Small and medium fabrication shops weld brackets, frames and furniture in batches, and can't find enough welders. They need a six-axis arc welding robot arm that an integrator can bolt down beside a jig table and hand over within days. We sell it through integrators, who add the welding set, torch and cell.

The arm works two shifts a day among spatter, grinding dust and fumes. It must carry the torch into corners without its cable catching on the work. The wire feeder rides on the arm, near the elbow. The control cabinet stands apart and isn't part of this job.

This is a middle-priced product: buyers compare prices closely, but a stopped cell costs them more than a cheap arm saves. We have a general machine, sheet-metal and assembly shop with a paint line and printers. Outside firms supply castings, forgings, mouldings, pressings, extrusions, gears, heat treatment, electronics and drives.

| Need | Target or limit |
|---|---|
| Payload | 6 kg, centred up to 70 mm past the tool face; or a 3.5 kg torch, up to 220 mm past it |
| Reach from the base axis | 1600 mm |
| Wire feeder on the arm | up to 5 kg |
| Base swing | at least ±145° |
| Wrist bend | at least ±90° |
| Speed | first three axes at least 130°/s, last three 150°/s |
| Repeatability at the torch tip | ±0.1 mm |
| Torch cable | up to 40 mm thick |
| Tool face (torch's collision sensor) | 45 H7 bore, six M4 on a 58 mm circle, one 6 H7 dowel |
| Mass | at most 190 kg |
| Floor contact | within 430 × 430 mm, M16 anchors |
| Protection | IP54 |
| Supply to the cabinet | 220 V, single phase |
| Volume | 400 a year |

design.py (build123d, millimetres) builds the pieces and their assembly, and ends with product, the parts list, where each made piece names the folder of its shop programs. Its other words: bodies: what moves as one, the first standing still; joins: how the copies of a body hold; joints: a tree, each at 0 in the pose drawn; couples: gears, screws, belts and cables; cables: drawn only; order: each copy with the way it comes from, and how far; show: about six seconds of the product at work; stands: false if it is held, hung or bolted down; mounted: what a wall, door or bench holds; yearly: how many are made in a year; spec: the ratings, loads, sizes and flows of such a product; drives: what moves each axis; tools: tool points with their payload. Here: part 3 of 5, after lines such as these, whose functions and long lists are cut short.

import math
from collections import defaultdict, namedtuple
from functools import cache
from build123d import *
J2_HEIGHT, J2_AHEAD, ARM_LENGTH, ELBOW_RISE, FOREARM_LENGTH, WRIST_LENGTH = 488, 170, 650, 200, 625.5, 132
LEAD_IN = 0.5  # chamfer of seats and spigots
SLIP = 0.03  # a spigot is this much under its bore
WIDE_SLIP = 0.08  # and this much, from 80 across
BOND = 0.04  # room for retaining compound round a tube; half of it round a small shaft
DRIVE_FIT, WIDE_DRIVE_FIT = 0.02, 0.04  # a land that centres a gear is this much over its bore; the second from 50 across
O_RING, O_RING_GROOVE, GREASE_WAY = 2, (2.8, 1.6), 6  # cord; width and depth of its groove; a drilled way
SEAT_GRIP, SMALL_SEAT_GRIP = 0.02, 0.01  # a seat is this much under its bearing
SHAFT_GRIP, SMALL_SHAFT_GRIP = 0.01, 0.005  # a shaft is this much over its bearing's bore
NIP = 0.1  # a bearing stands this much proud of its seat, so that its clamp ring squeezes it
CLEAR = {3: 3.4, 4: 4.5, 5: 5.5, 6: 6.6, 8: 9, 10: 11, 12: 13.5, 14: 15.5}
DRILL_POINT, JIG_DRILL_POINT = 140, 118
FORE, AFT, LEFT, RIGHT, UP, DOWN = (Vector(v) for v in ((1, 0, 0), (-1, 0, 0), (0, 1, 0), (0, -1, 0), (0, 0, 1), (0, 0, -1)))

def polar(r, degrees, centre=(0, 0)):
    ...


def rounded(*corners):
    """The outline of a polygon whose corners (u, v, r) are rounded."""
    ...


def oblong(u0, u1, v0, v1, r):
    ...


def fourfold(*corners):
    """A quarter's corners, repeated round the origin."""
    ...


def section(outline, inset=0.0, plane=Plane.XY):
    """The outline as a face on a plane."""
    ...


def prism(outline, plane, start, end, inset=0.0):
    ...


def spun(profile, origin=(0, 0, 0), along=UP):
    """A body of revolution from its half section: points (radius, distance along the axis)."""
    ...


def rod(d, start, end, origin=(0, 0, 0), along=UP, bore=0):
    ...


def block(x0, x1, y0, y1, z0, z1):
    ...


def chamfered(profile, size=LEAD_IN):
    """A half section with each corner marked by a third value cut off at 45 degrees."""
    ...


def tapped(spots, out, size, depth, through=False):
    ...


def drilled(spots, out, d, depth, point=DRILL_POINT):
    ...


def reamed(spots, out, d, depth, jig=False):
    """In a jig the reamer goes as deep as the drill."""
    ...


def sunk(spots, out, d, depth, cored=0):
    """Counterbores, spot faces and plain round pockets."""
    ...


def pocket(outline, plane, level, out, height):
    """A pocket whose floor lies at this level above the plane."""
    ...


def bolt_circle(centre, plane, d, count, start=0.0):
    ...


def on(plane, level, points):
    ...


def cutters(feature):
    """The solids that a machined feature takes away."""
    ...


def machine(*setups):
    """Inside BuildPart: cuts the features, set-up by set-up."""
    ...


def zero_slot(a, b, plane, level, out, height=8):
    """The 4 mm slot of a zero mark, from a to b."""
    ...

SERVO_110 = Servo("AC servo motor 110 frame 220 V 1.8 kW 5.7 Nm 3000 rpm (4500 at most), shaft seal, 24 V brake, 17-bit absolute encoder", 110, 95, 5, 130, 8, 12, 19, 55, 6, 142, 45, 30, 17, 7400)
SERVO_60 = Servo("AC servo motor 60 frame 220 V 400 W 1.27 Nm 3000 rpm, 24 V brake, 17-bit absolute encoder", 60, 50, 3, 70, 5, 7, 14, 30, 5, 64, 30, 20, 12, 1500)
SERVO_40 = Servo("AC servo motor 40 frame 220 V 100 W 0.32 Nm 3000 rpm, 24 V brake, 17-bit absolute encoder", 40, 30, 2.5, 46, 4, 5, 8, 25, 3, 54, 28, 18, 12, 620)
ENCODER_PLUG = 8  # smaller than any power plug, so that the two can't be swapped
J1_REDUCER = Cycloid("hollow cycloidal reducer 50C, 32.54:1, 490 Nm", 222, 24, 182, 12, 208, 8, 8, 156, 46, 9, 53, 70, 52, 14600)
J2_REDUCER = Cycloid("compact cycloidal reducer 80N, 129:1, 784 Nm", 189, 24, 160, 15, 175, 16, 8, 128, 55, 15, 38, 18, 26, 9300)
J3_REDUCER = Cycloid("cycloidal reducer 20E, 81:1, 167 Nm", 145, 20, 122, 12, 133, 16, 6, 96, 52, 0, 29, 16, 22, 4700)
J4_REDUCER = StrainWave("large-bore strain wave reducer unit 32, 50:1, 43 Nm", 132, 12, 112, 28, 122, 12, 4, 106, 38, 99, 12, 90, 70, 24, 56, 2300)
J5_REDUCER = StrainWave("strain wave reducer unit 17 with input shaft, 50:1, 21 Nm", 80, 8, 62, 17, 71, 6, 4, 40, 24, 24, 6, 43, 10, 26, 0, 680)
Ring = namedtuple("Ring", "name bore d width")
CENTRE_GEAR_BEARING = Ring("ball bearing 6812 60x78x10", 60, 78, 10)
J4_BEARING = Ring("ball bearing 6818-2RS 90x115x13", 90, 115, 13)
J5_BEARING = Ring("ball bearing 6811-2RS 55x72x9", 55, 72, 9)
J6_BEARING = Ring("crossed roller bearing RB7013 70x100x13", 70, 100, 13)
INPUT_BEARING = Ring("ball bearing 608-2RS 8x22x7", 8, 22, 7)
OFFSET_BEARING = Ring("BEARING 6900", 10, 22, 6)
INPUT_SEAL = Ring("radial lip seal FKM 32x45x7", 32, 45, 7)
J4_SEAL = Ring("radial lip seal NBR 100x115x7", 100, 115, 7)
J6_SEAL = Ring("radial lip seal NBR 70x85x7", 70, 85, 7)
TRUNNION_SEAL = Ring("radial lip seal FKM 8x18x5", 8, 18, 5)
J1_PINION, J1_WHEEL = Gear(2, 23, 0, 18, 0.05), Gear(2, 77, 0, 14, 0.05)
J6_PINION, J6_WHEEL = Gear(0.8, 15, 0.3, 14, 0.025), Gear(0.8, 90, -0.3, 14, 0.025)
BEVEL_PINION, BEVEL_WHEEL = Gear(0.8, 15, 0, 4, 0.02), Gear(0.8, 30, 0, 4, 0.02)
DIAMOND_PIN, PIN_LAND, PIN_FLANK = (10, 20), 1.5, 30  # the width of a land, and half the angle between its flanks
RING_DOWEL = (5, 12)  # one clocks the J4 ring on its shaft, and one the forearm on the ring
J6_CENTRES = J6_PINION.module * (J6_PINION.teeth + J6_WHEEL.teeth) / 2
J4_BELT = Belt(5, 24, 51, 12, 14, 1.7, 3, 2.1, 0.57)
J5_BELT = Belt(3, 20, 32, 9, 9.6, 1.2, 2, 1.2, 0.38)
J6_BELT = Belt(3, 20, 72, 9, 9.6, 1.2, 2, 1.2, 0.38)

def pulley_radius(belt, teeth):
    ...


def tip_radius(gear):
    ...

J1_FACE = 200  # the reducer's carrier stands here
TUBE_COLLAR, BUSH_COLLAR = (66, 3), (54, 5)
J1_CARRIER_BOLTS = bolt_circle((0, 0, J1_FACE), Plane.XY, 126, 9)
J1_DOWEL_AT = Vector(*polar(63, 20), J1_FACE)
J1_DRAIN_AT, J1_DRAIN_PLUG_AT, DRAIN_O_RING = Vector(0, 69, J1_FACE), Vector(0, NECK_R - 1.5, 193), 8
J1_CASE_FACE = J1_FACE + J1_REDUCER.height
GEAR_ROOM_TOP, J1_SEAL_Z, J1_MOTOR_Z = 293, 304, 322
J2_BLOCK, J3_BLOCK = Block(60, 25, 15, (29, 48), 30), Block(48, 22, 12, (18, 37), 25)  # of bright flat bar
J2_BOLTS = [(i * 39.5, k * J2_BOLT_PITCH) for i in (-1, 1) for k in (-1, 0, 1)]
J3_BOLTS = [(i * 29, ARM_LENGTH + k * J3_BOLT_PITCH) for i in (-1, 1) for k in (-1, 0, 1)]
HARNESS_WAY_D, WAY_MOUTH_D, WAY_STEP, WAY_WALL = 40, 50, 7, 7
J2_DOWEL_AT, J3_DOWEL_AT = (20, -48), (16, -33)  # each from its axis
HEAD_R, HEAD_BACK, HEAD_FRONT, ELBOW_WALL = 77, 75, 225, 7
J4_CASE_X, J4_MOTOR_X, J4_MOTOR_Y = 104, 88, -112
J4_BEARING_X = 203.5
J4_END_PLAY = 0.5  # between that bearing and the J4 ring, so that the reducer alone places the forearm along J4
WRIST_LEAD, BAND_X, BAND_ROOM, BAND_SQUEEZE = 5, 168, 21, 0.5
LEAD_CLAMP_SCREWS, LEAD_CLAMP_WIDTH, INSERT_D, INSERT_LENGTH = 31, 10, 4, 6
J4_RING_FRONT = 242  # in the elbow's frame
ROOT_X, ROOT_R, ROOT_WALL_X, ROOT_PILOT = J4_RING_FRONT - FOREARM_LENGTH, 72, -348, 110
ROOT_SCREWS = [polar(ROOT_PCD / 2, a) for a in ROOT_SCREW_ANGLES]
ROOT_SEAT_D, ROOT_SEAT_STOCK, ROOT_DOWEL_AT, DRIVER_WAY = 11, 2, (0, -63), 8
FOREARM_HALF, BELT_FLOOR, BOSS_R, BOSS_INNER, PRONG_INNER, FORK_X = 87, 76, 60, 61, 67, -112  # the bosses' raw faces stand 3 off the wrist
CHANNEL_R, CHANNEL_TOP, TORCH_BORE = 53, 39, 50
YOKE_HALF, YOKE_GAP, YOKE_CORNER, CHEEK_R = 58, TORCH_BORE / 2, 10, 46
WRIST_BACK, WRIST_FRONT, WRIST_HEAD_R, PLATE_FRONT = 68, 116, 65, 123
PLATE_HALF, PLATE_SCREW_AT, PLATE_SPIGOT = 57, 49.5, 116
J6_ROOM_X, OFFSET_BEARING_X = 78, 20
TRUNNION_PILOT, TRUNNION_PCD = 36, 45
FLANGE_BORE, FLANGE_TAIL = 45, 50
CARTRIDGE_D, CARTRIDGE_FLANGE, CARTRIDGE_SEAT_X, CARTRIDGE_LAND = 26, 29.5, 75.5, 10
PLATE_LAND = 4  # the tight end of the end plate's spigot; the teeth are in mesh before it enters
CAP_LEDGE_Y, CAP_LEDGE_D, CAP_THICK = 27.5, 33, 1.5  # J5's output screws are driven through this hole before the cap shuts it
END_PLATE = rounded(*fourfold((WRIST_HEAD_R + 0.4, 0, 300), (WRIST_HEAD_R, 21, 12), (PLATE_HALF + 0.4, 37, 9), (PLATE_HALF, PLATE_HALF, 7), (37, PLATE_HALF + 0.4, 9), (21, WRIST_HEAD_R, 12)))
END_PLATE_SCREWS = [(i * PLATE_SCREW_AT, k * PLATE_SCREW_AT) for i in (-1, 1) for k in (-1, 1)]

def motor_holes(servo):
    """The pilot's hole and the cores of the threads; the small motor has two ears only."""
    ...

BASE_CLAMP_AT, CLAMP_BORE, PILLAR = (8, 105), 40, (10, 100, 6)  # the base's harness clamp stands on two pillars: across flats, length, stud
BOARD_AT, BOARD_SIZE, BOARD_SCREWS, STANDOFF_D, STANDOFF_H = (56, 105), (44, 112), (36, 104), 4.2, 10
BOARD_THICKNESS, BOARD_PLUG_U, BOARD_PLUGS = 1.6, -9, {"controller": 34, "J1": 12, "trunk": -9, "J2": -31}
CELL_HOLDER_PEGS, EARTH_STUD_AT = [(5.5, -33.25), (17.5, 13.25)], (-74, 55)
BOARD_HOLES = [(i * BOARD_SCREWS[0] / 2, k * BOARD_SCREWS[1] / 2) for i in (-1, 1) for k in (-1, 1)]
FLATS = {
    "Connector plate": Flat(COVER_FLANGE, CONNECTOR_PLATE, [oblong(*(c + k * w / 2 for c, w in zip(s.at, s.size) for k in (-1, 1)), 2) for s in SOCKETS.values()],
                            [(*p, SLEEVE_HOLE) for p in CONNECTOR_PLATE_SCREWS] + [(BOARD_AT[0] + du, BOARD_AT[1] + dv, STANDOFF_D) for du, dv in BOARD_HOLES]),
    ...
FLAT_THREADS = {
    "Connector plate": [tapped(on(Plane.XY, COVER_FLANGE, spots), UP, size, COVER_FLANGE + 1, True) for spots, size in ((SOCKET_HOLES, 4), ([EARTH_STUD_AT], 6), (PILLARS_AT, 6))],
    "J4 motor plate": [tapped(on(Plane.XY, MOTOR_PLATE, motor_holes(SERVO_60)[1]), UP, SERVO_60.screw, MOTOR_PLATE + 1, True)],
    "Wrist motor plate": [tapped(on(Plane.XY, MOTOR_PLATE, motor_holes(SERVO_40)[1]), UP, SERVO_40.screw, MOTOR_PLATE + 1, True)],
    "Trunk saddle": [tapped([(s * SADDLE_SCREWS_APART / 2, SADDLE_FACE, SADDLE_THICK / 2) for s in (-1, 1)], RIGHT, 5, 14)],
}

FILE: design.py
def flat_piece(name):
    flat = FLATS[name]
    with BuildPart() as plate:
        with BuildSketch():
            add(section(flat.outline))
            for window in flat.windows:
                add(section(window), mode=Mode.SUBTRACT)
            for u, v, d in flat.holes:
                with Locations((u, v)):
                    Circle(d / 2, mode=Mode.SUBTRACT)
        extrude(amount=flat.thickness)
        if name in FLAT_THREADS:
            machine(dict(enumerate(FLAT_THREADS[name])))
    return plate.part


def make_connector_plate():
    return flat_piece("Connector plate")


def make_floor_plate():
    """Shuts the pedestal from below."""
    return flat_piece("Floor plate")


def make_floor_plate_gasket():
    return flat_piece("Floor plate gasket")


def make_rating_plate():
    return flat_piece("Rating plate")


def make_j4_motor_plate():
    return flat_piece("J4 motor plate")


def make_wrist_motor_plate():
    return flat_piece("Wrist motor plate")


def make_harness_clamp():
    """It holds a split grommet round the J1 bundle."""
    return flat_piece("Harness clamp")


def make_trunk_saddle():
    """It clamps the trunks' grommet inside the upper arm."""
    return flat_piece("Trunk saddle")


def make_wrist_lead_clamp():
    """One at each end of the band that crosses J4."""
    return flat_piece("Wrist lead clamp")


def make_sealing_cap():
    """It lies sealed on the ledge at the bottom of the bevel gears' room, and the trunnion's nose holds it there."""
    return flat_piece("Sealing cap")


def make_j2_bolt_plate():
    return flat_piece("J2 bolt plate")


def make_j3_bolt_plate():
    return flat_piece("J3 bolt plate")


def make_j1_stop_pad():
    return flat_piece("J1 stop pad")


def make_stop_pad():
    return flat_piece("Stop pad")


def block_holes(size):
    return drilled([(u, 0, size.height) for u in size.holes], UP, CLEAR[8], size.height + 1)


def sawn_block(size):
    with BuildPart() as bar:
        Box(size.length, size.width, size.height, align=(Align.MIN, Align.CENTER, Align.MIN))
        machine({"screw holes": block_holes(size)})
    return bar.part


def make_j2_stop_block():
    return sawn_block(J2_BLOCK)


def make_j3_stop_block():
    return sawn_block(J3_BLOCK)


def make_j5_stop_strip():
    return flat_piece("J5 stop strip")


def make_connector_plate_gasket():
    return flat_piece("Connector plate gasket")


def make_hood_gasket():
    return flat_piece("Hood gasket")


def make_j2_cap_gasket():
    return flat_piece("J2 cap gasket")


def make_j3_cap_gasket():
    return flat_piece("J3 cap gasket")


def make_side_cover_gasket():
    return flat_piece("Side cover gasket")


def make_rear_cover_gasket():
    return flat_piece("Rear cover gasket")


def make_forearm_cover_gasket():
    return flat_piece("Forearm cover gasket")


def make_encoder_board():
    """Joins the encoder leads and feeds them from the back-up cell."""
    with BuildPart() as board:
        with BuildSketch():
            Rectangle(*BOARD_SIZE)
            with Locations(*BOARD_HOLES):
                Circle(1.6, mode=Mode.SUBTRACT)
            with Locations(*CELL_HOLDER_PEGS):
                Circle(1.3, mode=Mode.SUBTRACT)
        extrude(amount=BOARD_THICKNESS)
    return board.part


# ================================================================ turned pieces, each along z
def stepped(outside, bore=()):
    """A half section from steps (diameter, from, to), rising along z. Ends and mouths get their lead-in."""
    def side(steps, outer):
        points = []
        for k, (d, start, end) in enumerate(steps):
            before, after = steps[k - 1][0] if k else None, steps[k + 1][0] if k + 1 < len(steps) else None
            for z, other in ((start, before), (end, after)):
                free = d > 0 and (other is None or (d - other if outer else other - d) > 2.5 * LEAD_IN)
                points.append((d / 2, z, 1) if free else (d / 2, z))
        return points
    return chamfered(side(outside, True) + side(bore or [(0, outside[0][1], outside[-1][2])], False)[::-1])


def tooth_half_angle(gear, r):
    """Half of what an involute tooth of 20 degrees spans at this radius."""
    pressure = math.radians(20)
    roll = math.acos(min(gear.module * gear.teeth / 2 * math.cos(pressure) / r, 1))
    on_pitch = (math.pi / 2 + 2 * gear.shift * math.tan(pressure) - gear.backlash) / gear.teeth
    return math.degrees(on_pitch + math.tan(pressure) - pressure - math.tan(roll) + roll)


def gear_outline(gear):
    """With a tooth on +x."""
    root, tip = gear.module * (gear.teeth / 2 - 1.25 + gear.shift), tip_radius(gear)
    radii = [root + (tip - root) * k / 4 for k in range(5)]
    edges, step = [], 360 / gear.teeth
    for k in range(gear.teeth):
        rise, fall = ([polar(r, k * step + s * tooth_half_angle(gear, r)) for r in radii[::-s]] for s in (-1, 1))
        edges += [Edge.make_spline([Vector(p) for p in rise]), Edge.make_three_point_arc(rise[-1], polar(tip, k * step), fall[0]), Edge.make_spline([Vector(p) for p in fall]),
                  Edge.make_line(fall[-1], polar(root, (k + 1) * step - tooth_half_angle(gear, root)))]
    return Face(Wire(edges))


def cut_teeth(gear, start, end):
    """Inside BuildPart: hobs the blank between these heights."""
    waste = section([(0, 0, tip_radius(gear) + 2)]) - gear_outline(gear)
    add(Solid.extrude(waste.face().moved(Pos(0, 0, start)), UP * (end - start)), mode=Mode.SUBTRACT)


def belt_groove(belt, teeth):
    """One round-bottomed groove of a pulley, on +x."""
    r = pulley_radius(belt, teeth)
    return [(r - belt.groove_depth + belt.groove / 2, 0, belt.groove / 2), (r + belt.groove, 0, belt.groove / 2)]


def cut_grooves(belt, teeth, start, end):
    with PolarLocations(0, teeth):
        add(prism(belt_groove(belt, teeth), Plane.XY, start, end), mode=Mode.SUBTRACT)


def keyway(shaft, width, start, end):
    """DIN 6885, in a hub."""
    return block(0, shaft / 2 + 0.45 * width, -width / 2, width / 2, start, end)


def flat_on(shaft, start, end):
    """The flat that a set screw bears on."""
    return pocket(oblong(start, end, -shaft, shaft, 3), Plane((0, 0, 0), UP, FORE), shaft / 2 - 0.5, FORE, 2)


TUBE_TOP, PINION_LENGTH, J1_WHEEL_Z, J1_WHEEL_PCD, J1_WHEEL_BORE = 318, 50, 273, 82, 68
J4_SHAFT_X, J4_SHAFT_END, J4_SHAFT_PCD, J4_TUBE = J4_CASE_X + J4_REDUCER.height, 224, 73, (54, 47, 167)
J4_WAIST = (62, *(BAND_X + s * BAND_ROOM / 2 - J4_SHAFT_X for s in (-1, 1)))  # diameter, from, to: the band winds on it
J4_GROOVE_FLOOR, J4_BAY, J4_LEAD_WAY = 28.5, (171, 190, 25), 16  # the leads part and turn forward in the bay (from, to, half its width); the hole in the ring
INNER_CLAMP_X, INNER_CLAMP_R = J4_BAY[1] + LEAD_CLAMP_WIDTH / 2, J4_GROOVE_FLOOR + WRIST_LEAD - BAND_SQUEEZE
J4_PULLEY_X, J4_PULLEY_PCD = 62, 63
J4_SHAFT_LENGTH = J4_SHAFT_END - J4_SHAFT_X
J4_RING_BACK, J4_RING_R, J4_SPIGOT = J4_BEARING_X + J4_BEARING.width + J4_END_PLAY, 78, 88
J4_RING_THICK = J4_RING_FRONT - J4_RING_BACK
TRUNNION_END, PULLEY_Y = 84, 92.5
TRUNNION_NOSE, TRUNNION_PILOT_Y, NOSE_EDGE_X = CAP_LEDGE_Y + CAP_THICK + 0.05, 55.5, -4  # behind the gears and the grease ways, half the pilot runs on to the cap
INPUT_BEARINGS_Y, TRUNNION_SEAL_Y = (63, TRUNNION_END - INPUT_BEARING.width), 71
# The bevel pinion's hub sits on the shaft's full diameter, which 14 N m at the flange bends by 48 MPa; only a thin pilot runs on under the teeth.
PINION_PILOT, PINION_STEP = 5, 14.5  # its diameter, and where it ends, from the apex
GLAND_THREAD, CENTRE_HOLE = (40, 1.5), 2.5
J6_BEARING_X, J6_WHEEL_X, J6_CLAMP_X = 97, 80, 90
J6_CLAMP_PCD, J6_CLAMP_SCREWS, FLANGE_PCD, FLANGE_SCREWS_FROM, TOOL_PCD = 108, 12, 60, 30, 58
TUBE_BORE, BUSH_LENGTH = 46, 14
SEAT_WASHER_D, SEAT_WASHER_TOP = 10, 1  # its top stands this far above the rim of its seat's cone

PROFILES = {
    "J1 cable tube": stepped([(TUBE_COLLAR[0], -TUBE_COLLAR[1], 0), (J1_REDUCER.bore - BOND, 0, TUBE_TOP - J1_FACE)], [(TUBE_BORE, -TUBE_COLLAR[1], TUBE_TOP - J1_FACE)]),
    "J1 tube bush": chamfered([(TUBE_BORE / 2 + 0.04, -BUSH_LENGTH, 1), (TUBE_BORE / 2 + 0.04, 0), (BUSH_COLLAR[0] / 2, 0, 1), (BUSH_COLLAR[0] / 2, BUSH_COLLAR[1], 1),
                               (24, BUSH_COLLAR[1]), (21, BUSH_COLLAR[1] - 3), (CLAMP_BORE / 2, -3), (CLAMP_BORE / 2, -BUSH_LENGTH, 2)]),
    "J1 pinion": stepped([(2 * tip_radius(J1_PINION), 0, J1_PINION.width + 4), (34, J1_PINION.width + 4, PINION_LENGTH)], [(SERVO_110.shaft + 0.02, 0, PINION_LENGTH)]),
    "J1 wheel": stepped([(2 * tip_radius(J1_WHEEL), 0, J1_WHEEL.width)], [(J1_WHEEL_BORE, 0, J1_WHEEL.width)]),
    "Gland flange": stepped([(90, 0, 5), (54, 5, 11)], [(GLAND_THREAD[0], 0, 11)]),
    "J4 shaft": stepped([(62 - SLIP, -3, 0), (108, 0, 8), (J4_BEARING.bore + SHAFT_GRIP, 8, J4_RING_BACK - J4_END_PLAY - J4_SHAFT_X),
                         (J4_SPIGOT - WIDE_SLIP, J4_RING_BACK - J4_END_PLAY - J4_SHAFT_X, J4_SHAFT_LENGTH)], [(J4_TUBE[0], -3, J4_TUBE[2] - J4_SHAFT_X), (TORCH_BORE, J4_TUBE[2] - J4_SHAFT_X, J4_SHAFT_LENGTH)]),
    "J4 tube": stepped([(J4_TUBE[0] - 0.2, 0, J4_TUBE[2] - J4_TUBE[1] - 30), (J4_TUBE[0] - BOND, J4_TUBE[2] - J4_TUBE[1] - 28, J4_TUBE[2] - J4_TUBE[1])], [(TORCH_BORE, 0, J4_TUBE[2] - J4_TUBE[1])]),
    "J4 ring": stepped([(J4_SEAL.bore, 0, 9.5), (2 * J4_RING_R + 12, 9.5, J4_RING_THICK), (ROOT_PILOT - WIDE_SLIP, J4_RING_THICK, J4_RING_THICK + 3)],
                       [(J4_SPIGOT, 0, J4_SHAFT_END - J4_RING_BACK), (TORCH_BORE, J4_SHAFT_END - J4_RING_BACK, J4_RING_THICK + 3)]),
    "J4 pulley": stepped([(2 * pulley_radius(J4_BELT, J4_BELT.large), 0, J4_BELT.face), (75, J4_BELT.face, 20)], [(J4_REDUCER.bore, 0, 18), (J4_REDUCER.shaft + SLIP, 18, 20)]),
    "J5 pulley": stepped([(22, -6, 0), (2 * pulley_radius(J5_BELT, J5_BELT.large), 0, J5_BELT.face)], [(J5_REDUCER.shaft + 0.02, -6, J5_BELT.face)]),
    "J6 pulley": stepped([(11.5, TRUNNION_END - PULLEY_Y, -6.5), (22, -6.5, 0), (2 * pulley_radius(J6_BELT, J6_BELT.large), 0, J6_BELT.face)], [(INPUT_BEARING.bore + SLIP, TRUNNION_END - PULLEY_Y, J6_BELT.face)]),
    "Trunnion": stepped([(TRUNNION_PILOT - SLIP, TRUNNION_NOSE, YOKE_HALF), (J5_BEARING.bore + SHAFT_GRIP, YOKE_HALF, BELT_FLOOR - 1), (60, BELT_FLOOR - 1, TRUNNION_END)],
                        [(28, TRUNNION_NOSE, INPUT_BEARINGS_Y[0]), (INPUT_BEARING.d - SMALL_SEAT_GRIP, INPUT_BEARINGS_Y[0], INPUT_BEARINGS_Y[0] + INPUT_BEARING.width),
                         (TRUNNION_SEAL.d, INPUT_BEARINGS_Y[0] + INPUT_BEARING.width, TRUNNION_SEAL_Y + TRUNNION_SEAL.width), (16.8, TRUNNION_SEAL_Y + TRUNNION_SEAL.width, INPUT_BEARINGS_Y[1]),
                         (INPUT_BEARING.d - SMALL_SEAT_GRIP, INPUT_BEARINGS_Y[1], TRUNNION_END)]),
    "J6 input shaft": stepped([(PINION_PILOT - BOND / 2, 51.5, J6_CENTRES + PINION_STEP + 0.2), (8 - BOND / 2, J6_CENTRES + PINION_STEP + 0.2, 61.5), (11, 61.5, INPUT_BEARINGS_Y[0]),
                               (INPUT_BEARING.bore - BOND / 2, INPUT_BEARINGS_Y[0], PULLEY_Y + 9)]),
    "J6 pinion shaft": stepped([(8 - BOND / 2, 7, OFFSET_BEARING_X), (OFFSET_BEARING.bore + SMALL_SHAFT_GRIP, OFFSET_BEARING_X, J6_ROOM_X),
                                (2 * tip_radius(J6_PINION), J6_ROOM_X, J6_ROOM_X + J6_PINION.width)]),

    "J6 bearing sleeve": stepped([(CARTRIDGE_D - BOND / 2, OFFSET_BEARING_X, CARTRIDGE_SEAT_X - CARTRIDGE_LAND - 1), (CARTRIDGE_D + DRIVE_FIT, CARTRIDGE_SEAT_X - CARTRIDGE_LAND, CARTRIDGE_SEAT_X),
                                  (CARTRIDGE_FLANGE, CARTRIDGE_SEAT_X, J6_ROOM_X + NIP)],
                                 [(OFFSET_BEARING.d - SMALL_SEAT_GRIP, OFFSET_BEARING_X, OFFSET_BEARING_X + OFFSET_BEARING.width), (19, OFFSET_BEARING_X + OFFSET_BEARING.width, J6_ROOM_X - OFFSET_BEARING.width),
                                  (OFFSET_BEARING.d - SMALL_SEAT_GRIP, J6_ROOM_X - OFFSET_BEARING.width, J6_ROOM_X + NIP)]),
    "Seat washer": [*((d / 2, (d - ROOT_SEAT_D) / 2 / math.tan(math.radians(JIG_DRILL_POINT / 2))) for d in (CLEAR[5], SEAT_WASHER_D)),
                    (SEAT_WASHER_D / 2, SEAT_WASHER_TOP), (CLEAR[5] / 2, SEAT_WASHER_TOP)],
    "J6 outer clamp ring": stepped([(PLATE_SPIGOT - 1, J6_CLAMP_X, J6_BEARING_X)], [(J6_BEARING.d, J6_CLAMP_X, J6_CLAMP_X + 2.5), (93, J6_CLAMP_X + 2.5, J6_BEARING_X)]),
    "J6 inner clamp ring": stepped([(77, J6_WHEEL_X + J6_WHEEL.width, J6_BEARING_X)], [(FLANGE_TAIL + 0.4, J6_WHEEL_X + J6_WHEEL.width, J6_BEARING_X)]),
    "J6 wheel": stepped([(2 * tip_radius(J6_WHEEL), 0, J6_WHEEL.width)], [(FLANGE_TAIL, 0, J6_WHEEL.width)]),
    # The tool face: 45 H7 bore, six M4 threads and a 6 H7 dowel hole, for the torch's collision sensor.
    "Tool flange": stepped([(FLANGE_TAIL - SLIP, WRIST_BACK + 1, J6_WHEEL_X - 1), (FLANGE_TAIL + WIDE_DRIVE_FIT, J6_WHEEL_X, J6_BEARING_X + NIP),
                            (J6_BEARING.bore + SHAFT_GRIP, J6_BEARING_X + NIP, 110), (76, 110, 113), (J6_SEAL.bore, 113, WRIST_LENGTH)],
                           [(FLANGE_BORE, WRIST_BACK + 1, WRIST_LENGTH)]),
    "End plate": stepped([(PLATE_SPIGOT - WIDE_SLIP, J6_BEARING_X + NIP, WRIST_FRONT - PLATE_LAND - 1), (PLATE_SPIGOT + WIDE_DRIVE_FIT, WRIST_FRONT - PLATE_LAND, WRIST_FRONT),
                          (162, WRIST_FRONT, PLATE_FRONT)],
                         [(J6_BEARING.d - SMALL_SEAT_GRIP, J6_BEARING_X + NIP, 110), (92, 110, 114), (J6_SEAL.d, 114, 121), (71, 121, PLATE_FRONT)]),
}
J4_RING_OUTLINE = [(0, 0, J4_RING_R), (-82, 21, -5), (-80, 11, 3), (-80, -11, 3), (-82, -21, -5)]
J4_LEAD_R = 37
TOP_VIEW = Plane((0, 0, 0), UP, LEFT)  # looks at a turned piece's +y side: u along its axis


def holes_round(z, pcd, count, start=0.0):
    return bolt_circle((0, 0, z), Plane.XY, pcd, count, start)


MILLING = {
    "J1 wheel": [{"screw holes": drilled(holes_round(J1_WHEEL.width, J1_WHEEL_PCD, 6), UP, CLEAR[5], J1_WHEEL.width + 1),
                  "lightening holes": drilled(holes_round(J1_WHEEL.width, 116, 6, 30), UP, 20, J1_WHEEL.width + 1)}],
    "Gland flange": [{"screw holes": drilled(holes_round(5, 76, 4, 45), UP, CLEAR[4], 6)}],
    "J4 shaft": [{"flange holes": drilled(holes_round(0, J4_REDUCER.output_pcd, J4_REDUCER.output_bolts, 15), DOWN, CLEAR[4], 8.5)},
                 {"end threads": tapped(holes_round(J4_SHAFT_LENGTH, J4_SHAFT_PCD, 6), UP, 6, 15),
                  "dowel hole": reamed(holes_round(J4_SHAFT_LENGTH, J4_SHAFT_PCD, 1, 270), UP, RING_DOWEL[0], RING_DOWEL[1] / 2)},
                 {"lead clamp seat": pocket(oblong(J4_BAY[1] - J4_SHAFT_X - 1, J4_BAY[1] - J4_SHAFT_X + LEAD_CLAMP_WIDTH + 1.5, -22, 22, 5), TOP_VIEW, INNER_CLAMP_R, LEFT, 13),
                  "lead bay": pocket(oblong(J4_BAY[0] - J4_SHAFT_X, J4_BAY[1] - J4_SHAFT_X, -J4_BAY[2], J4_BAY[2], 5), TOP_VIEW, J4_GROOVE_FLOOR, LEFT, 17),
                  "lead groove": pocket([(u, 0, BAND_ROOM / 2) for u in (J4_BAY[1] - J4_SHAFT_X - 4, J4_SHAFT_LENGTH + 8)], TOP_VIEW, J4_GROOVE_FLOOR, LEFT, 17),
                  "lead clamp threads": tapped(on(TOP_VIEW, INNER_CLAMP_R, [(INNER_CLAMP_X - J4_SHAFT_X, s * LEAD_CLAMP_SCREWS / 2) for s in (-1, 1)]), LEFT, 3, 7)}],
    "J4 ring": [{"screw seats": sunk(holes_round(J4_RING_THICK + 3, J4_SHAFT_PCD, 6), UP, 11, 9),
                 "screw holes": drilled(holes_round(J4_RING_THICK - 6, J4_SHAFT_PCD, 6), UP, CLEAR[6], 13),
                 "lead way": sunk([(0, J4_LEAD_R, J4_RING_THICK + 3)], UP, J4_LEAD_WAY, J4_RING_THICK + 3 - 6),
                 "dowel hole": reamed(holes_round(J4_RING_THICK + 3, J4_SHAFT_PCD, 1, 270), UP, RING_DOWEL[0], J4_RING_THICK + 3 - 6),
                 "zero mark": zero_slot((-HEAD_R - 4, 0), (-HEAD_R - 9, 0), Plane.XY, 9, UP, J4_RING_THICK - 8),
                 "forearm dowel hole": reamed(on(Plane.XY, J4_RING_THICK, [ROOT_DOWEL_AT]), UP, RING_DOWEL[0], RING_DOWEL[1] / 2),
                 "forearm threads": tapped(on(Plane.XY, J4_RING_THICK + 3, ROOT_SCREWS), UP, 5, 14)}],
    "J4 pulley": [{"screw holes": drilled(holes_round(0, J4_PULLEY_PCD, 6), DOWN, CLEAR[3], 19)}],
    "J5 pulley": [{"set screw thread": tapped([(11, 0, -3)], FORE, 4, 7, True)}],
    "J6 pulley": [{"set screw thread": tapped([(11, 0, -3)], FORE, 4, 8, True)}],
    "Trunnion": [{"screw holes": drilled(holes_round(TRUNNION_END, TRUNNION_PCD, 4, 45), UP, CLEAR[4], TRUNNION_END - YOKE_HALF + 1)},
                 {"gears' room": pocket(oblong(NOSE_EDGE_X, 26, -26, 26, 7), Plane.XY, TRUNNION_PILOT_Y, DOWN, TRUNNION_PILOT_Y - CAP_LEDGE_Y)}],
    "J6 input shaft": [{"pinion flat": flat_on(8, 54, 60.5), "pulley flat": flat_on(INPUT_BEARING.bore, PULLEY_Y - 6.5, PULLEY_Y + 0.5)}],
    "J6 pinion shaft": [{"wheel flat": flat_on(8, 10.5, 18)}],
    "J6 outer clamp ring": [{"screw holes": drilled(holes_round(J6_BEARING_X, J6_CLAMP_PCD, J6_CLAMP_SCREWS, 15), UP, CLEAR[3], J6_BEARING_X - J6_CLAMP_X + 1)}],
    "J6 inner clamp ring": [{"screw holes": drilled(holes_round(J6_BEARING_X, FLANGE_PCD, 6, FLANGE_SCREWS_FROM), UP, CLEAR[4], 4)}],
    "J6 wheel": [{"threads": tapped(holes_round(J6_WHEEL.width, FLANGE_PCD, 6, FLANGE_SCREWS_FROM), UP, 4, J6_WHEEL.width + 1, True)}],
    "Tool flange": [{**{f"screw seat {k + 1}": pocket([(*polar(r, FLANGE_SCREWS_FROM + 60 * k), 4) for r in (FLANGE_PCD / 2, J6_SEAL.bore / 2 + 2)], Plane.XY, WRIST_LENGTH - 4.5, UP, 5) for k in range(6)},
                     "zero mark": pocket([(-36, 0, 1), (-26, 0, 1)], Plane.XY, WRIST_LENGTH - 0.5, UP, 1),
                     "screw holes": drilled(holes_round(WRIST_LENGTH - 4.5, FLANGE_PCD, 6, FLANGE_SCREWS_FROM), UP, CLEAR[4], WRIST_LENGTH - J6_BEARING_X - 3.5),
                     "tool threads": tapped(holes_round(WRIST_LENGTH, TOOL_PCD, 6, FLANGE_SCREWS_FROM + 20), UP, 4, 10),
                     "dowel hole": reamed(holes_round(WRIST_LENGTH, TOOL_PCD, 1, FLANGE_SCREWS_FROM - 20), UP, 6, 7)}],
    "End plate": [{"screw holes": drilled(on(Plane.XY, PLATE_FRONT, END_PLATE_SCREWS), UP, CLEAR[5], PLATE_FRONT - WRIST_FRONT + 1),
                   "zero mark": pocket([(-50, 0, 1), (-39, 0, 1)], Plane.XY, PLATE_FRONT - 0.5, UP, 1)},
                  {"clamp threads": tapped(holes_round(J6_BEARING_X + NIP, J6_CLAMP_PCD, J6_CLAMP_SCREWS, 15), DOWN, 3, 10)}],
}


def turn_blank(name):
    """Inside BuildPart: revolves the piece's half section."""
    revolve(Face(Wire.make_polygon([(r, 0, z) for r, z in PROFILES[name]])), Axis.Z)


def turned_piece(name):
    with BuildPart() as piece:
        turn_blank(name)
        machine(*MILLING.get(name, []))
    return piece.part


def make_j1_cable_tube():
    return turned_piece("J1 cable tube")


def make_j1_tube_bush():
    """One at each end keeps the bundle off the steel."""
    return turned_piece("J1 tube bush")


def make_gland_flange():
    return turned_piece("Gland flange")


def make_j4_shaft():
    with BuildPart() as shaft:
        turn_blank("J4 shaft")
        add(rod(J4_BEARING.d, *J4_WAIST[1:], bore=J4_WAIST[0]), mode=Mode.SUBTRACT)
        machine(*MILLING["J4 shaft"])
    return shaft.part


def make_j4_tube():
    return turned_piece("J4 tube")


def make_trunnion():
    return turned_piece("Trunnion")


def centre_hole(z, out):
    return spun([(0, 0), (CENTRE_HOLE / 2, 0), (0, -CENTRE_HOLE / 2 / math.tan(math.radians(30)))], UP * z, out)


def make_j6_input_shaft():
    with BuildPart() as shaft:
        turn_blank("J6 input shaft")
        machine(*MILLING["J6 input shaft"])
        add(centre_hole(PULLEY_Y + 9, UP), mode=Mode.SUBTRACT)
    return shaft.part


def make_j6_bearing_sleeve():
    return turned_piece("J6 bearing sleeve")


def make_seat_washer():
    return turned_piece("Seat washer")


def make_j6_outer_clamp_ring():
    return turned_piece("J6 outer clamp ring")


def make_j6_inner_clamp_ring():
    return turned_piece("J6 inner clamp ring")


def make_tool_flange():
    return turned_piece("Tool flange")


def make_j1_pinion():
    with BuildPart() as pinion:
        turn_blank("J1 pinion")
        cut_teeth(J1_PINION, 0, J1_PINION.width + 4)
        add(keyway(SERVO_110.shaft, SERVO_110.key, 0, PINION_LENGTH), mode=Mode.SUBTRACT)
    return pinion.part


def make_j1_wheel():
    with BuildPart() as wheel:
        turn_blank("J1 wheel")
        machine(*MILLING["J1 wheel"])
        cut_teeth(J1_WHEEL, 0, J1_WHEEL.width)
    return wheel.part


def make_j4_ring():
    with BuildPart() as ring:
        turn_blank("J4 ring")
        add(prism(J4_RING_OUTLINE, Plane.XY, -1, J4_RING_THICK + 4), mode=Mode.INTERSECT)
        machine(*MILLING["J4 ring"])
    return ring.part


def toothed_pulley(name, belt):
    with BuildPart() as pulley:
        turn_blank(name)
        cut_grooves(belt, belt.large, 0, belt.face)
        machine(*MILLING[name])
    return pulley.part


def make_j4_pulley():
    return toothed_pulley("J4 pulley", J4_BELT)


def make_j5_pulley():
    return toothed_pulley("J5 pulley", J5_BELT)


def make_j6_pulley():
    return toothed_pulley("J6 pulley", J6_BELT)


def make_j6_pinion_shaft():
    with BuildPart() as shaft:
        turn_blank("J6 pinion shaft")
        machine(*MILLING["J6 pinion shaft"])
        add(centre_hole(7, DOWN), mode=Mode.SUBTRACT)
        cut_teeth(J6_PINION, J6_ROOM_X, J6_ROOM_X + J6_PINION.width)
    return shaft.part


def make_j6_wheel():
    with BuildPart() as wheel:
        turn_blank("J6 wheel")
        machine(*MILLING["J6 wheel"])
        cut_teeth(J6_WHEEL, 0, J6_WHEEL.width)
    return wheel.part


COUNTERSINK_D, END_PLATE_SCREW = 11.2, 30  # ISO 10642 M5; their ends stand out behind the ears


def make_end_plate():
    with BuildPart() as plate:
        turn_blank("End plate")
        add(prism(END_PLATE, Plane.XY, J6_BEARING_X - 1, PLATE_FRONT + 1), mode=Mode.INTERSECT)
        machine(*MILLING["End plate"])
        add([spun([(0, 0), (COUNTERSINK_D / 2, 0), (0, -COUNTERSINK_D / 2)], (*p, PLATE_FRONT)) for p in END_PLATE_SCREWS], mode=Mode.SUBTRACT)
    return plate.part


# ================================================================ bought parts, each along z
HEADS = {3: (5.5, 2.5), 4: (7, 3), 5: (8.5, 4), 6: (10, 5), 8: (13, 6), 10: (16, 8), 14: (21, 12)}  # ISO 4762: head, key
WASHERS = {"Washer M6": ("ISO7089 M6", 6.4, 12, 1.6), "Washer M8": ("ISO7089 M8", 8.4, 16, 1.6), "Earth lock washer": ("serrated lock washer DIN 6798 A6", 6.4, 11, 0.7),
           "Pinion washer": ("shaft end washer 6.4x25x3", 6.4, 25, 3), "Retaining washer": ("large washer DIN 9021 M5", 5.3, 15, 1.2),
           "Spring washer M10": ("conical spring washer for cap screws M10", 10.5, 16, 2), "Spring washer M14": ("conical spring washer for cap screws M14", 14.5, 21, 3)}
GAP = 0.05  # between parts of a bought unit that run on each other
PLUG_THREAD, SOCKET_BOSS = 5, 2
PLANET_WIDTH = 7
SHIM = 0.5  # under each bevel gear; chosen from a set, to the mounting distance that is marked on the lapped pair
SHIMS = {"Bevel wheel shim": (8, 13, SHIM), "Bevel pinion shim": (8, 11, SHIM)}
TRUNK_POWER, TRUNK_SIGNAL, TRUNK_APART, MOTOR_LEAD, ENCODER_LEAD, EARTH_LEAD = 12, 10, 13, 10, 5, 4
TRUNK_HOLES = [(-TRUNK_APART / 2, 0, TRUNK_POWER), (TRUNK_APART / 2, 0, TRUNK_SIGNAL)]
GLAND_HOLES = TRUNK_HOLES + [(1, -9.5, EARTH_LEAD)]
EARTH_HOLES = [(s * 13.5, -9.5, EARTH_LEAD) for s in (-1, 1)]  # the arm's earth lead goes in with the trunks, and comes back out to its lug
ARM_GROMMETS = {"Shoulder grommet": TRUNK_HOLES + EARTH_HOLES, "Arm grommet": TRUNK_HOLES}
ARM_GROMMET, ARM_GROMMET_FLANGE, CABLE_GRIP = (HARNESS_WAY_D + 2, 24), (46, 3), 0.5
J1_HOLES = {name: (*polar(r, angle), d) for name, r, angle, d in (
    ("trunk power", 9.5, 135, TRUNK_POWER), ("trunk signal", 9.5, 45, TRUNK_SIGNAL), ("J1 power", 9.5, 225, MOTOR_LEAD), ("J2 power", 9.5, 315, MOTOR_LEAD),
    ("J1 encoder", 15, 0, ENCODER_LEAD), ("J2 encoder", 15, 270, ENCODER_LEAD), ("arm earth", 15, 85, EARTH_LEAD))}
CLAMP_GROMMET = CLAMP_BORE + 1  # the clamp squeezes it onto the bundle
WRIST_LEAD_HOLES = [(*polar(4.2, angle), WRIST_LEAD) for angle in (0, 270, 90, 180)]  # J5's two leads, then J6's
BAND_LANES = [(k - 1.5) * WRIST_LEAD for k in range(4)]
GLAND_BORE, GROMMET_LENGTH, FELT_RING, V_RING_WIDTH = 28, 12, (48.5, 54, 2.5), 7


def turned(profile, key=None):
    """A plain round part; key: (across flats, top, depth) of its hexagon socket."""
    with BuildPart() as part:
        add(spun(chamfered(profile)))
        if key:
            across, top, depth = key
            with BuildSketch(Plane.XY.offset(top)):
                RegularPolygon(across / 2, 6, major_radius=False)
            extrude(amount=-depth, mode=Mode.SUBTRACT)
    return part.part


def make_cap_screw(size, length):
    head, key = HEADS[size]
    return turned([(0, -length), (size / 2, -length, 0.8), (size / 2, 0), (head / 2, 0), (head / 2, size, size / 5), (0, size)], (key, size, 0.55 * size))


def make_countersunk_screw():
    return turned([(0, -END_PLATE_SCREW), (2.5, -END_PLATE_SCREW, 0.8), (2.5, -3.1), (5.6, 0), (0, 0)], (3, 0, 2))


def make_set_screw(size, length):
    return turned([(0, -length), (size / 2, -length, 0.8), (size / 2, 0), (0, 0)], (size / 2, 0, 0.4 * length))


def make_grease_plug():
    return turned([(0, -8), (4, -8, 1), (4, 0), (6, 0), (6, 3, 1), (0, 3)], (4, 3, 4))


def make_bush(bore, d, length):
    """Washers, shims, sleeves, standoffs and dowels."""
    with BuildPart() as bush:
        add(rod(d, 0, length, bore=bore))
    return bush.part


def make_diamond_pin():
    """The shank lies under z = 0 and the head above it, with its lands on y."""
    r, head, length, slope = (DIAMOND_PIN[0] - BOND / 2) / 2, (DIAMOND_PIN[0] - SLIP) / 2, DIAMOND_PIN[1] / 2, math.tan(math.radians(PIN_FLANK))
    tip = math.sqrt(head ** 2 - (PIN_LAND / 2) ** 2) + PIN_LAND / 2 / slope
    with BuildPart() as pin:
        add(spun(chamfered([(0, 0), (head, 0), (head, length - 1, 2), (0, length - 1)])))
        with BuildSketch():
            Polygon((0, tip), (-tip * slope, 0), (0, -tip), (tip * slope, 0), align=None)
        extrude(amount=length, mode=Mode.INTERSECT)
        add(spun(chamfered([(0, -length), (r, -length, 2), (r, 0), (0, 0)])))
    return pin.part


def make_grommet(d, holes):
    """It grips and seals its cables; the slits that let them in aren't drawn"""
    with BuildPart() as grommet:
        add(rod(d, 0, GROMMET_LENGTH))
        add([rod(size, 0, GROMMET_LENGTH, (u, v, 0)) for u, v, size in holes], mode=Mode.SUBTRACT)
    return grommet.part


def make_arm_grommet(holes):
    """Its flange lies under z = 0. Its holes are drawn as the cables stretch them, and its slits are left out"""
    with BuildPart() as grommet:
        add([rod(ARM_GROMMET[0], 0, ARM_GROMMET[1]), rod(ARM_GROMMET_FLANGE[0], -ARM_GROMMET_FLANGE[1], 0)])
        add([rod(size, -ARM_GROMMET_FLANGE[1], ARM_GROMMET[1], (u, v, 0)) for u, v, size in holes], mode=Mode.SUBTRACT)
    return grommet.part


def make_insert():
    with BuildPart() as insert:
        add(rod(INSERT_D, -INSERT_LENGTH, 0, bore=3))
    return insert.part


PILLAR_THREAD = tapped([(0, 0, PILLAR[1])], UP, 6, 12)


def make_pillar():
    across, length, stud = PILLAR
    with BuildPart() as pillar:
        with BuildSketch():
            RegularPolygon(across / 2, 6, major_radius=False)
        extrude(amount=length)
        add(rod(6, -stud, 0))
        machine({"thread": PILLAR_THREAD})
    return pillar.part


def make_v_ring():
    """It is stretched onto the tube, and the cover at z = 0 presses its lip back."""
    r = J4_TUBE[0] / 2 - 1
    return turned([(r + 5.5, -1.2), (r + 6, -0.2), (r + 2.5, 2.8), (r + 6, 2.8), (r + 5, V_RING_WIDTH), (r, V_RING_WIDTH), (r, 2.8)])


def make_washer(name):
    return make_bush(*WASHERS[name][1:])


NUT_M6, LUG_THICK, LUG_REACH, LUG_BARREL = (10, 5.2), 0.8, 21, 5.5


def make_earth_nut():
    with BuildPart() as nut:
        with BuildSketch():
            RegularPolygon(NUT_M6[0] / 2, 6, major_radius=False)
            Circle(3, mode=Mode.SUBTRACT)
        extrude(amount=NUT_M6[1])
    return nut.part


def make_earth_lug():
    with BuildPart() as lug:
        add(prism([(0, 0, 6), (LUG_REACH - 9, 0, 2.5)], Plane.XY, 0, LUG_THICK))
        add(rod(LUG_BARREL, LUG_REACH - 10, LUG_REACH, (0, 0, LUG_BARREL / 2), FORE))
        add(rod(6.4, 0, LUG_THICK), mode=Mode.SUBTRACT)
    return lug.part


def make_o_ring(bore):
    """Drawn stretched by 0.8, as it sits in its groove."""
    with BuildPart() as ring:
        Torus((bore + 0.8 + O_RING) / 2, O_RING / 2)
    return ring.part


def make_lip_seal(seal):
    """Its open side looks down, toward the grease."""
    r, outer, w = seal.bore / 2, seal.d / 2, seal.width
    web = (outer - r) / 4
    return turned([(outer, 0, 0.6), (outer, w, 0.6), (r + 0.6, w), (r + 0.6, w / 2), (r - 0.15, w / 4), (r + 0.8, 0.6), (r + 1.6 * web, 0.6), (r + 1.6 * web, w - 1.8), (outer - web, w - 1.8), (outer - web, 0)])


def make_bearing_ring(bearing, outer):
    """The inner ring carries the rolling elements, drawn as one ring; the outer one the shields."""
    r, wall, w = bearing.bore / 2, (bearing.d - bearing.bore) / 2, bearing.width
    with BuildPart() as ring:
        if outer:
            add(spun(chamfered([(r + 0.32 * wall + GAP, 0), (r + wall, 0, 0.6), (r + wall, w, 0.6), (r + 0.32 * wall + GAP, w)])))
        else:
            add(spun(chamfered([(r, 0, 0.6), (r + 0.32 * wall, 0), (r + 0.32 * wall, w), (r, w, 0.6)])))
        if not bearing.name.startswith("BEARING"):
            with Locations((0, 0, w / 2)):
                Torus(r + wall / 2, 0.28 * wall + GAP * outer, mode=Mode.SUBTRACT if outer else Mode.ADD)
    return ring.part


def make_unit_bearing(bearing):
    """A reducer's own bearing, as one piece."""
    r, wall, w = bearing.bore / 2, (bearing.d - bearing.bore) / 2, bearing.width
    with BuildPart() as ring:
        add([rod(2 * r + 0.6 * wall, 0, w, bore=2 * r), rod(bearing.d, 0, w, bore=bearing.d - 0.6 * wall)])
        with Locations((0, 0, w / 2)):
            Torus(r + wall / 2, 0.3 * wall)
    return ring.part


# ---------------------------------------------------------------- servo motors: the flange's face on z = 0, the shaft down
def servo_length(servo):
    return servo.stator + servo.brake + servo.encoder


def servo_sockets(servo):
    """The power and the encoder socket, as (part, point, way out, size). The small motor has both in its tail."""
    if servo.frame < 50:
        return [("encoder", Vector(0, v, servo_length(servo) + SOCKET_BOSS), UP, size) for v, size in ((-9, servo.plug), (10, ENCODER_PLUG))]
    side, apart = servo.frame / 2 + SOCKET_BOSS, servo.plug / 2 + 3
    return [("stator", Vector(side, -apart, servo.stator - servo.plug), FORE, servo.plug), ("encoder", Vector(side, apart, servo_length(servo) - servo.encoder / 2), FORE, ENCODER_PLUG)]


def servo_housing(servo, part, start, end):
    """Inside BuildPart: a length of the square frame, its corners relieved for the screws, with its sockets."""
    half, relief = servo.frame / 2, HEADS[servo.screw][0] / 2 + 1
    notch = servo.pcd / 2 / math.sqrt(2) - relief
    add(prism(rounded(*fourfold((half, notch, 2), (notch, notch, relief), (notch, half, 2))), Plane.XY, start, end))
    for owner, spot, out, size in servo_sockets(servo):
        if owner == part:
            add(rod(size + 3, -SOCKET_BOSS - 1, 0, spot, out))
            add(rod(size, -PLUG_THREAD - 1, 0, spot, out), mode=Mode.SUBTRACT)


def make_stator(servo):
    half = servo.frame / 2
    with BuildPart() as stator:
        add(prism(oblong(-half, half, -half, half, servo.frame / 20), Plane.XY, 0, servo.flange))
        add(spun(chamfered([(0, -servo.pilot_h), (servo.pilot / 2, -servo.pilot_h, 1), (servo.pilot / 2, 0), (0, 0)])))
        servo_housing(servo, "stator", servo.flange, servo.stator)
        add(rod(servo.shaft + 4 + 2 * GAP, -servo.pilot_h, servo.stator), mode=Mode.SUBTRACT)
        add(rod(half + 1, servo.flange + 3 - GAP, servo.stator), mode=Mode.SUBTRACT)
        add([rod(CLEAR[servo.screw], 0, servo.flange, spot) for spot in motor_holes(servo)[1]], mode=Mode.SUBTRACT)
    return stator.part


def make_brake(servo):
    middle = servo.stator + servo.brake / 2
    with BuildPart() as brake:
        servo_housing(servo, "brake", servo.stator, servo.stator + servo.brake)
        add(rod(servo.shaft + 2 * GAP, servo.stator, servo.stator + servo.brake), mode=Mode.SUBTRACT)
        add(rod(0.6 * servo.frame + 1, middle - 2.2, middle + 2.2), mode=Mode.SUBTRACT)
    return brake.part


def make_encoder(servo):
    start = servo.stator + servo.brake
    with BuildPart() as encoder:
        servo_housing(servo, "encoder", start, servo_length(servo))
        add(rod(0.6 * servo.frame + 1, start, start + servo.encoder / 2), mode=Mode.SUBTRACT)
    return encoder.part


def shaft_thread(servo):
    return [tapped([(0, 0, -servo.shaft_l)], DOWN, 6, 16)] if servo.frame > 60 else []


def make_rotor(servo):
    """Shaft, key, magnets, brake disc and code disc."""
    shoulder, middle, code = -servo.pilot_h - 1, servo.stator + servo.brake / 2, servo.stator + servo.brake + 4
    with BuildPart() as rotor:
        add(spun(stepped([(servo.shaft, -servo.shaft_l, shoulder), (servo.shaft + 4, shoulder, servo.flange + 3), (servo.frame / 2, servo.flange + 3, servo.stator - GAP),
                          (servo.shaft, servo.stator - GAP, middle - 2), (0.6 * servo.frame, middle - 2, middle + 2), (servo.shaft, middle + 2, code), (0.6 * servo.frame, code, code + 2)])))
        add(block(0, servo.shaft / 2 + 0.4 * servo.key, -servo.key / 2, servo.key / 2, 2 - servo.shaft_l, shoulder - 3))
        for holes in shaft_thread(servo):
            add(cutters(holes), mode=Mode.SUBTRACT)
    return rotor.part


def make_plug(size):
    """A keyed angle plug with a coupling screw; its lead leaves toward +x."""
    with BuildPart() as plug:
        add(spun(chamfered([(0, -PLUG_THREAD), (size / 2, -PLUG_THREAD, 1), (size / 2, 0), (size / 2 + 1.5, 0), (size / 2 + 1.5, 4, 1), (size / 2, 4), (size / 2, 4 + size, 2), (0, 4 + size)])))
        add(rod(size - 2, 0, size, (0, 0, 4 + size / 2), FORE))
    return plug.part


# ---------------------------------------------------------------- cycloidal reducers: the case's flange stands on z = 0, the output looks up
CENTRE_GEAR_SEAT = J1_REDUCER.back - CENTRE_GEAR_BEARING.width
OUTPUT_THREADS = {J1_REDUCER: tapped([(p.X, -p.Y, J1_REDUCER.height) for p in J1_CARRIER_BOLTS], UP, 10, 19),
                  J2_REDUCER: tapped(on(Plane.XY, J2_REDUCER.height, J2_BOLTS), UP, 14, 24),
                  J3_REDUCER: tapped(on(Plane.XY, J3_REDUCER.height, [(u, v - ARM_LENGTH) for u, v in J3_BOLTS]), UP, 10, 19)}
OUTPUT_DOWELS = {unit: reamed([(*spot, unit.height)], UP, DIAMOND_PIN[0], DIAMOND_PIN[1] / 2)
                 for unit, spot in ((J1_REDUCER, (J1_DOWEL_AT.X, -J1_DOWEL_AT.Y)), (J2_REDUCER, J2_DOWEL_AT), (J3_REDUCER, J3_DOWEL_AT))}


def cycloid_levels(unit):
    """Where the back plate ends, where the second disc starts, where the output plate starts, and a main bearing's width."""
    length = unit.height + unit.back
    return [round(share * length) - unit.back for share in (0.22, 0.37, 0.52)] + [round(0.2 * length)]


def crank_angles(unit):
    return (90, 210, 330) if unit is J1_REDUCER else (90, 270)


def crank_d(unit):
    return round(0.36 * unit.crank)


def main_bearing(unit):
    return Ring(unit.name, unit.output + 2 * GAP, unit.pilot - 10, cycloid_levels(unit)[3])


def output_seal(unit):
    return Ring(unit.name, unit.output, unit.pilot - 10, 5)


def case_bolts(unit):
    return holes_round(0, unit.pcd, unit.bolts, 0 if unit.bolts == 16 else 180 / unit.bolts)


def make_cycloid_case(unit):
    pilot, seat_r, (width, depth), front = unit.pilot / 2, unit.pilot / 2 - 5, O_RING_GROOVE, unit.height - 8
    first, _, last, bearing = cycloid_levels(unit)
    groove = -unit.pilot_h / 3
    with BuildPart() as case:
        add(spun(chamfered([(seat_r, -unit.pilot_h), (pilot, -unit.pilot_h, 1), (pilot, groove - width / 2), (pilot - depth, groove - width / 2), (pilot - depth, groove + width / 2),
                            (pilot, groove + width / 2), (pilot, 0), (unit.d / 2, 0, 1), (unit.d / 2, unit.flange, 1), (pilot, unit.flange), (pilot, front, 1), (seat_r, front),
                            (seat_r, last), (seat_r - 4, last), (seat_r - 4, bearing - unit.back), (seat_r, bearing - unit.back)])))
        add([rod(CLEAR[unit.screw], 0, unit.flange, spot) for spot in case_bolts(unit)], mode=Mode.SUBTRACT)
    return case.part


def carrier_posts(unit, play):
    first, _, last, _ = cycloid_levels(unit)
    angles = crank_angles(unit)
    return [rod(unit.crank / 2 + play, first, last, polar(unit.crank, a + 180 / len(angles))) for a in angles]


def make_cycloid_carrier(unit):
    first, _, last, _ = cycloid_levels(unit)
    with BuildPart() as carrier:
        add(spun(stepped([(unit.output, -unit.back, first)], [(unit.bore, -unit.back, first)])))
        add(spun(stepped([(unit.output, last, unit.height)], [(unit.bore, last, unit.height)])))
        add(carrier_posts(unit, 0))
        add([rod(crank_d(unit), -unit.back, last + 8 if unit is J1_REDUCER else unit.height, polar(unit.crank, a)) for a in crank_angles(unit)], mode=Mode.SUBTRACT)
        add(cutters(OUTPUT_THREADS[unit]) + cutters(OUTPUT_DOWELS[unit]), mode=Mode.SUBTRACT)
        if unit is J1_REDUCER:
            add(rod(CENTRE_GEAR_BEARING.d, -unit.back, -CENTRE_GEAR_SEAT), mode=Mode.SUBTRACT)
            add(rod(GREASE_WAY, last, unit.height, (J1_DRAIN_AT.X, -J1_DRAIN_AT.Y)), mode=Mode.SUBTRACT)
        else:
            add(rod(unit.output - 4, unit.height - O_RING_GROOVE[1], unit.height, bore=unit.output - 4 - 2 * O_RING_GROOVE[0]), mode=Mode.SUBTRACT)
    return carrier.part


def disc_levels(unit):
    first, second, last, _ = cycloid_levels(unit)
    return (first + 0.5, second - 0.5, 1), (second + 0.5, last - 0.5, -1)


def make_cycloid_disc(unit, which):
    """It sits 1 mm off centre on the cranks; its lobes and the case's pins aren't drawn"""
    start, end, side = disc_levels(unit)[which]
    with BuildPart() as disc:
        add(rod(unit.pilot - 20.4, start, end, (side, 0, 0), bore=unit.bore + 6))
        add([rod(crank_d(unit) + 8, start, end, polar(unit.crank, a, (side, 0))) for a in crank_angles(unit)], mode=Mode.SUBTRACT)
        add(carrier_posts(unit, 5), mode=Mode.SUBTRACT)
    return disc.part


def make_crankshaft(unit):
    """With its planet gear and two eccentrics."""
    with BuildPart() as crank:
        add(rod(crank_d(unit), -unit.back - 1, cycloid_levels(unit)[2] + 8))
        add(rod(2 * unit.crank - unit.sun - 0.4, -unit.back - 1 - PLANET_WIDTH, -unit.back - 1))
        add([rod(crank_d(unit) + 8, start, end, (side, 0, 0)) for start, end, side in disc_levels(unit)])
    return crank.part


def make_input_gear(unit, servo, motor_at):
    """motor_at: how far the motor's flange lies under the case's."""
    start, teeth = servo.pilot_h + 1 - motor_at, -unit.back - 3.5 - PLANET_WIDTH
    end = servo.shaft_l + 0.5 - motor_at
    with BuildPart() as gear:
        add(spun(stepped([(INPUT_SEAL.bore, start, teeth), (unit.sun, teeth, -unit.back)], [(servo.shaft + 0.02, start, end), (CLEAR[6], end, -unit.back)])))
        add(keyway(servo.shaft, servo.key, start, end), mode=Mode.SUBTRACT)
    return gear.part


CENTRE_GEAR_THREADS = tapped(holes_round(J1_WHEEL_Z, J1_WHEEL_PCD, 6), UP, 5, 8, True)


def make_centre_gear():
    """In the turret's frame: the hollow sun gear with the flange for the J1 wheel."""
    foot, top = J1_CASE_FACE + CENTRE_GEAR_SEAT, GEAR_ROOM_TOP + CENTRE_GEAR_BEARING.width
    teeth, bore = foot + CENTRE_GEAR_BEARING.width, CENTRE_GEAR_BEARING.bore
    with BuildPart() as gear:
        add(spun(stepped([(bore, foot, teeth), (65, teeth, teeth + 1), (J1_REDUCER.sun, teeth + 1, J1_WHEEL_Z - 8), (94, J1_WHEEL_Z - 8, J1_WHEEL_Z),
                          (J1_WHEEL_BORE - SLIP, J1_WHEEL_Z, J1_WHEEL_Z + J1_WHEEL.width), (65, J1_WHEEL_Z + J1_WHEEL.width, GEAR_ROOM_TOP), (bore, GEAR_ROOM_TOP, top)], [(54, foot, top)])))
        add(cutters(CENTRE_GEAR_THREADS), mode=Mode.SUBTRACT)
    return gear.part


# ---------------------------------------------------------------- strain wave reducers: the flange lies under z = 0, the output looks up
WAVE_OUTPUT_THREADS = {unit: tapped(holes_round(unit.height, unit.output_pcd, unit.output_bolts, start), UP, 4, 9.5, True) for unit, start in ((J4_REDUCER, 15), (J5_REDUCER, 0))}
WAVE_INPUT_THREADS = tapped(holes_round(-J4_REDUCER.shaft_l, J4_PULLEY_PCD, 6), DOWN, 3, 9)


def wave_bearing(unit):
    return Ring(unit.name, unit.flex + 4 + 2 * GAP, unit.pilot - 5, round(0.3 * unit.pilot_h) + 1)


def make_wave_case(unit):
    """Housing and circular spline."""
    bearing = wave_bearing(unit)
    step = unit.pilot_h - bearing.width
    with BuildPart() as case:
        add(spun(stepped([(unit.d, -unit.flange, 0), (unit.pilot, 0, unit.pilot_h)],
                         [(unit.shaft + 2 * GAP, -unit.flange, 3 - unit.flange), (unit.flex + 0.4, 3 - unit.flange, step - 1), (unit.flex + 6, step - 1, step), (bearing.d, step, unit.pilot_h)])))
        add([rod(CLEAR[unit.screw], -unit.flange, 0, spot) for spot in case_bolts(unit)], mode=Mode.SUBTRACT)
    return case.part


def make_flexspline(unit):
    """The cup, with the output's hub and flange."""
    step, start = unit.pilot_h - wave_bearing(unit).width, 4 - unit.flange
    room = [(unit.flex - 1.6, start, step + 2)]
    room += [(unit.bore, step + 2, unit.height - 3), (62, unit.height - 3, unit.height)] if unit.bore else [(0, step + 2, unit.height)]
    with BuildPart() as cup:
        add(spun(stepped([(unit.flex, start, step), (unit.flex + 4, step, unit.pilot_h - 0.5), (min(unit.flex + 4, unit.output + 2), unit.pilot_h - 0.5, unit.pilot_h + 0.5),
                          (unit.output, unit.pilot_h + 0.5, unit.height)], room)))
        add(cutters(WAVE_OUTPUT_THREADS[unit]), mode=Mode.SUBTRACT)
    return cup.part


def make_wave_generator(unit):
    start = 3 + GAP - unit.flange
    with BuildPart() as wave:
        add(spun(stepped([(unit.shaft, -unit.shaft_l, start), (unit.shaft + 6, start, start + 2), (unit.flex - 1.8, start + 2, start + 11)], [(unit.bore, -unit.shaft_l, start + 11)])))
        if unit.bore:
            add(cutters(WAVE_INPUT_THREADS), mode=Mode.SUBTRACT)
        else:
            add(block(unit.shaft / 2 - 0.5, unit.shaft, -unit.shaft, unit.shaft, -unit.flange - 9, -unit.flange - 2), mode=Mode.SUBTRACT)
    return wave.part


# ---------------------------------------------------------------- belts and bevel gears
MotorPulley = namedtuple("MotorPulley", "belt servo hub hub_l width set_screw")

MOTOR_PULLEYS = {"J4": MotorPulley(J4_BELT, SERVO_60, 26, 5.5, 15, 4), "J5": MotorPulley(J5_BELT, SERVO_40, 18, 7, 10, 3), "J6": MotorPulley(J6_BELT, SERVO_40, 18, 7, 10, 3)}
BEVEL_HUBS = {BEVEL_PINION: (8, 14, 19.5 - SHIM, 16.6), BEVEL_WHEEL: (8, 14, OFFSET_BEARING_X - SHIM, 14.5)}  # bore, hub, its end and its set screw from the apex


def pulley_thread(pulley):
    return tapped([(-pulley.hub / 2, 0, -1 - pulley.hub_l / 2)], AFT, pulley.set_screw, (pulley.hub - pulley.servo.shaft) / 2 + 1, True)


def make_motor_pulley(pulley):
    """Flanged; the teeth start at z = 0, and the hub lies under them."""
    d, start = 2 * pulley_radius(pulley.belt, pulley.belt.small), -1 - pulley.hub_l
    with BuildPart() as wheel:
        add(rod(d, 0, pulley.width))
        cut_grooves(pulley.belt, pulley.belt.small, 0, pulley.width)
        add([rod(d + 5, -1, 0), rod(d + 5, pulley.width, pulley.width + 1), rod(pulley.hub, start, -1)])
        add([rod(pulley.servo.shaft + 0.02, start, pulley.width + 1), keyway(pulley.servo.shaft, pulley.servo.key, start, pulley.width + 1), *cutters(pulley_thread(pulley))], mode=Mode.SUBTRACT)
    return wheel.part


def belt_length(belt, centre):
    small, large, apart = belt.pitch * belt.small / math.tau, belt.pitch * belt.large / math.tau, math.hypot(*centre)
    return belt.pitch * round((2 * apart + math.pi * (small + large) + (large - small) ** 2 / apart) / belt.pitch)


def make_belt(belt, centre):
    """Round the large pulley at the origin and the small one at centre; its teeth aren't drawn"""
    run = [(0, 0, pulley_radius(belt, belt.large)), (*centre, pulley_radius(belt, belt.small))]
    with BuildPart() as band:
        extrude(section(run, -belt.back) - section(run), belt.width, dir=UP)
    return band.part


def bevel_thread(gear):
    bore, hub, _, at = BEVEL_HUBS[gear]
    return tapped([(hub / 2, 0, at)], FORE, 3, (hub - bore) / 2 + 0.5, True)
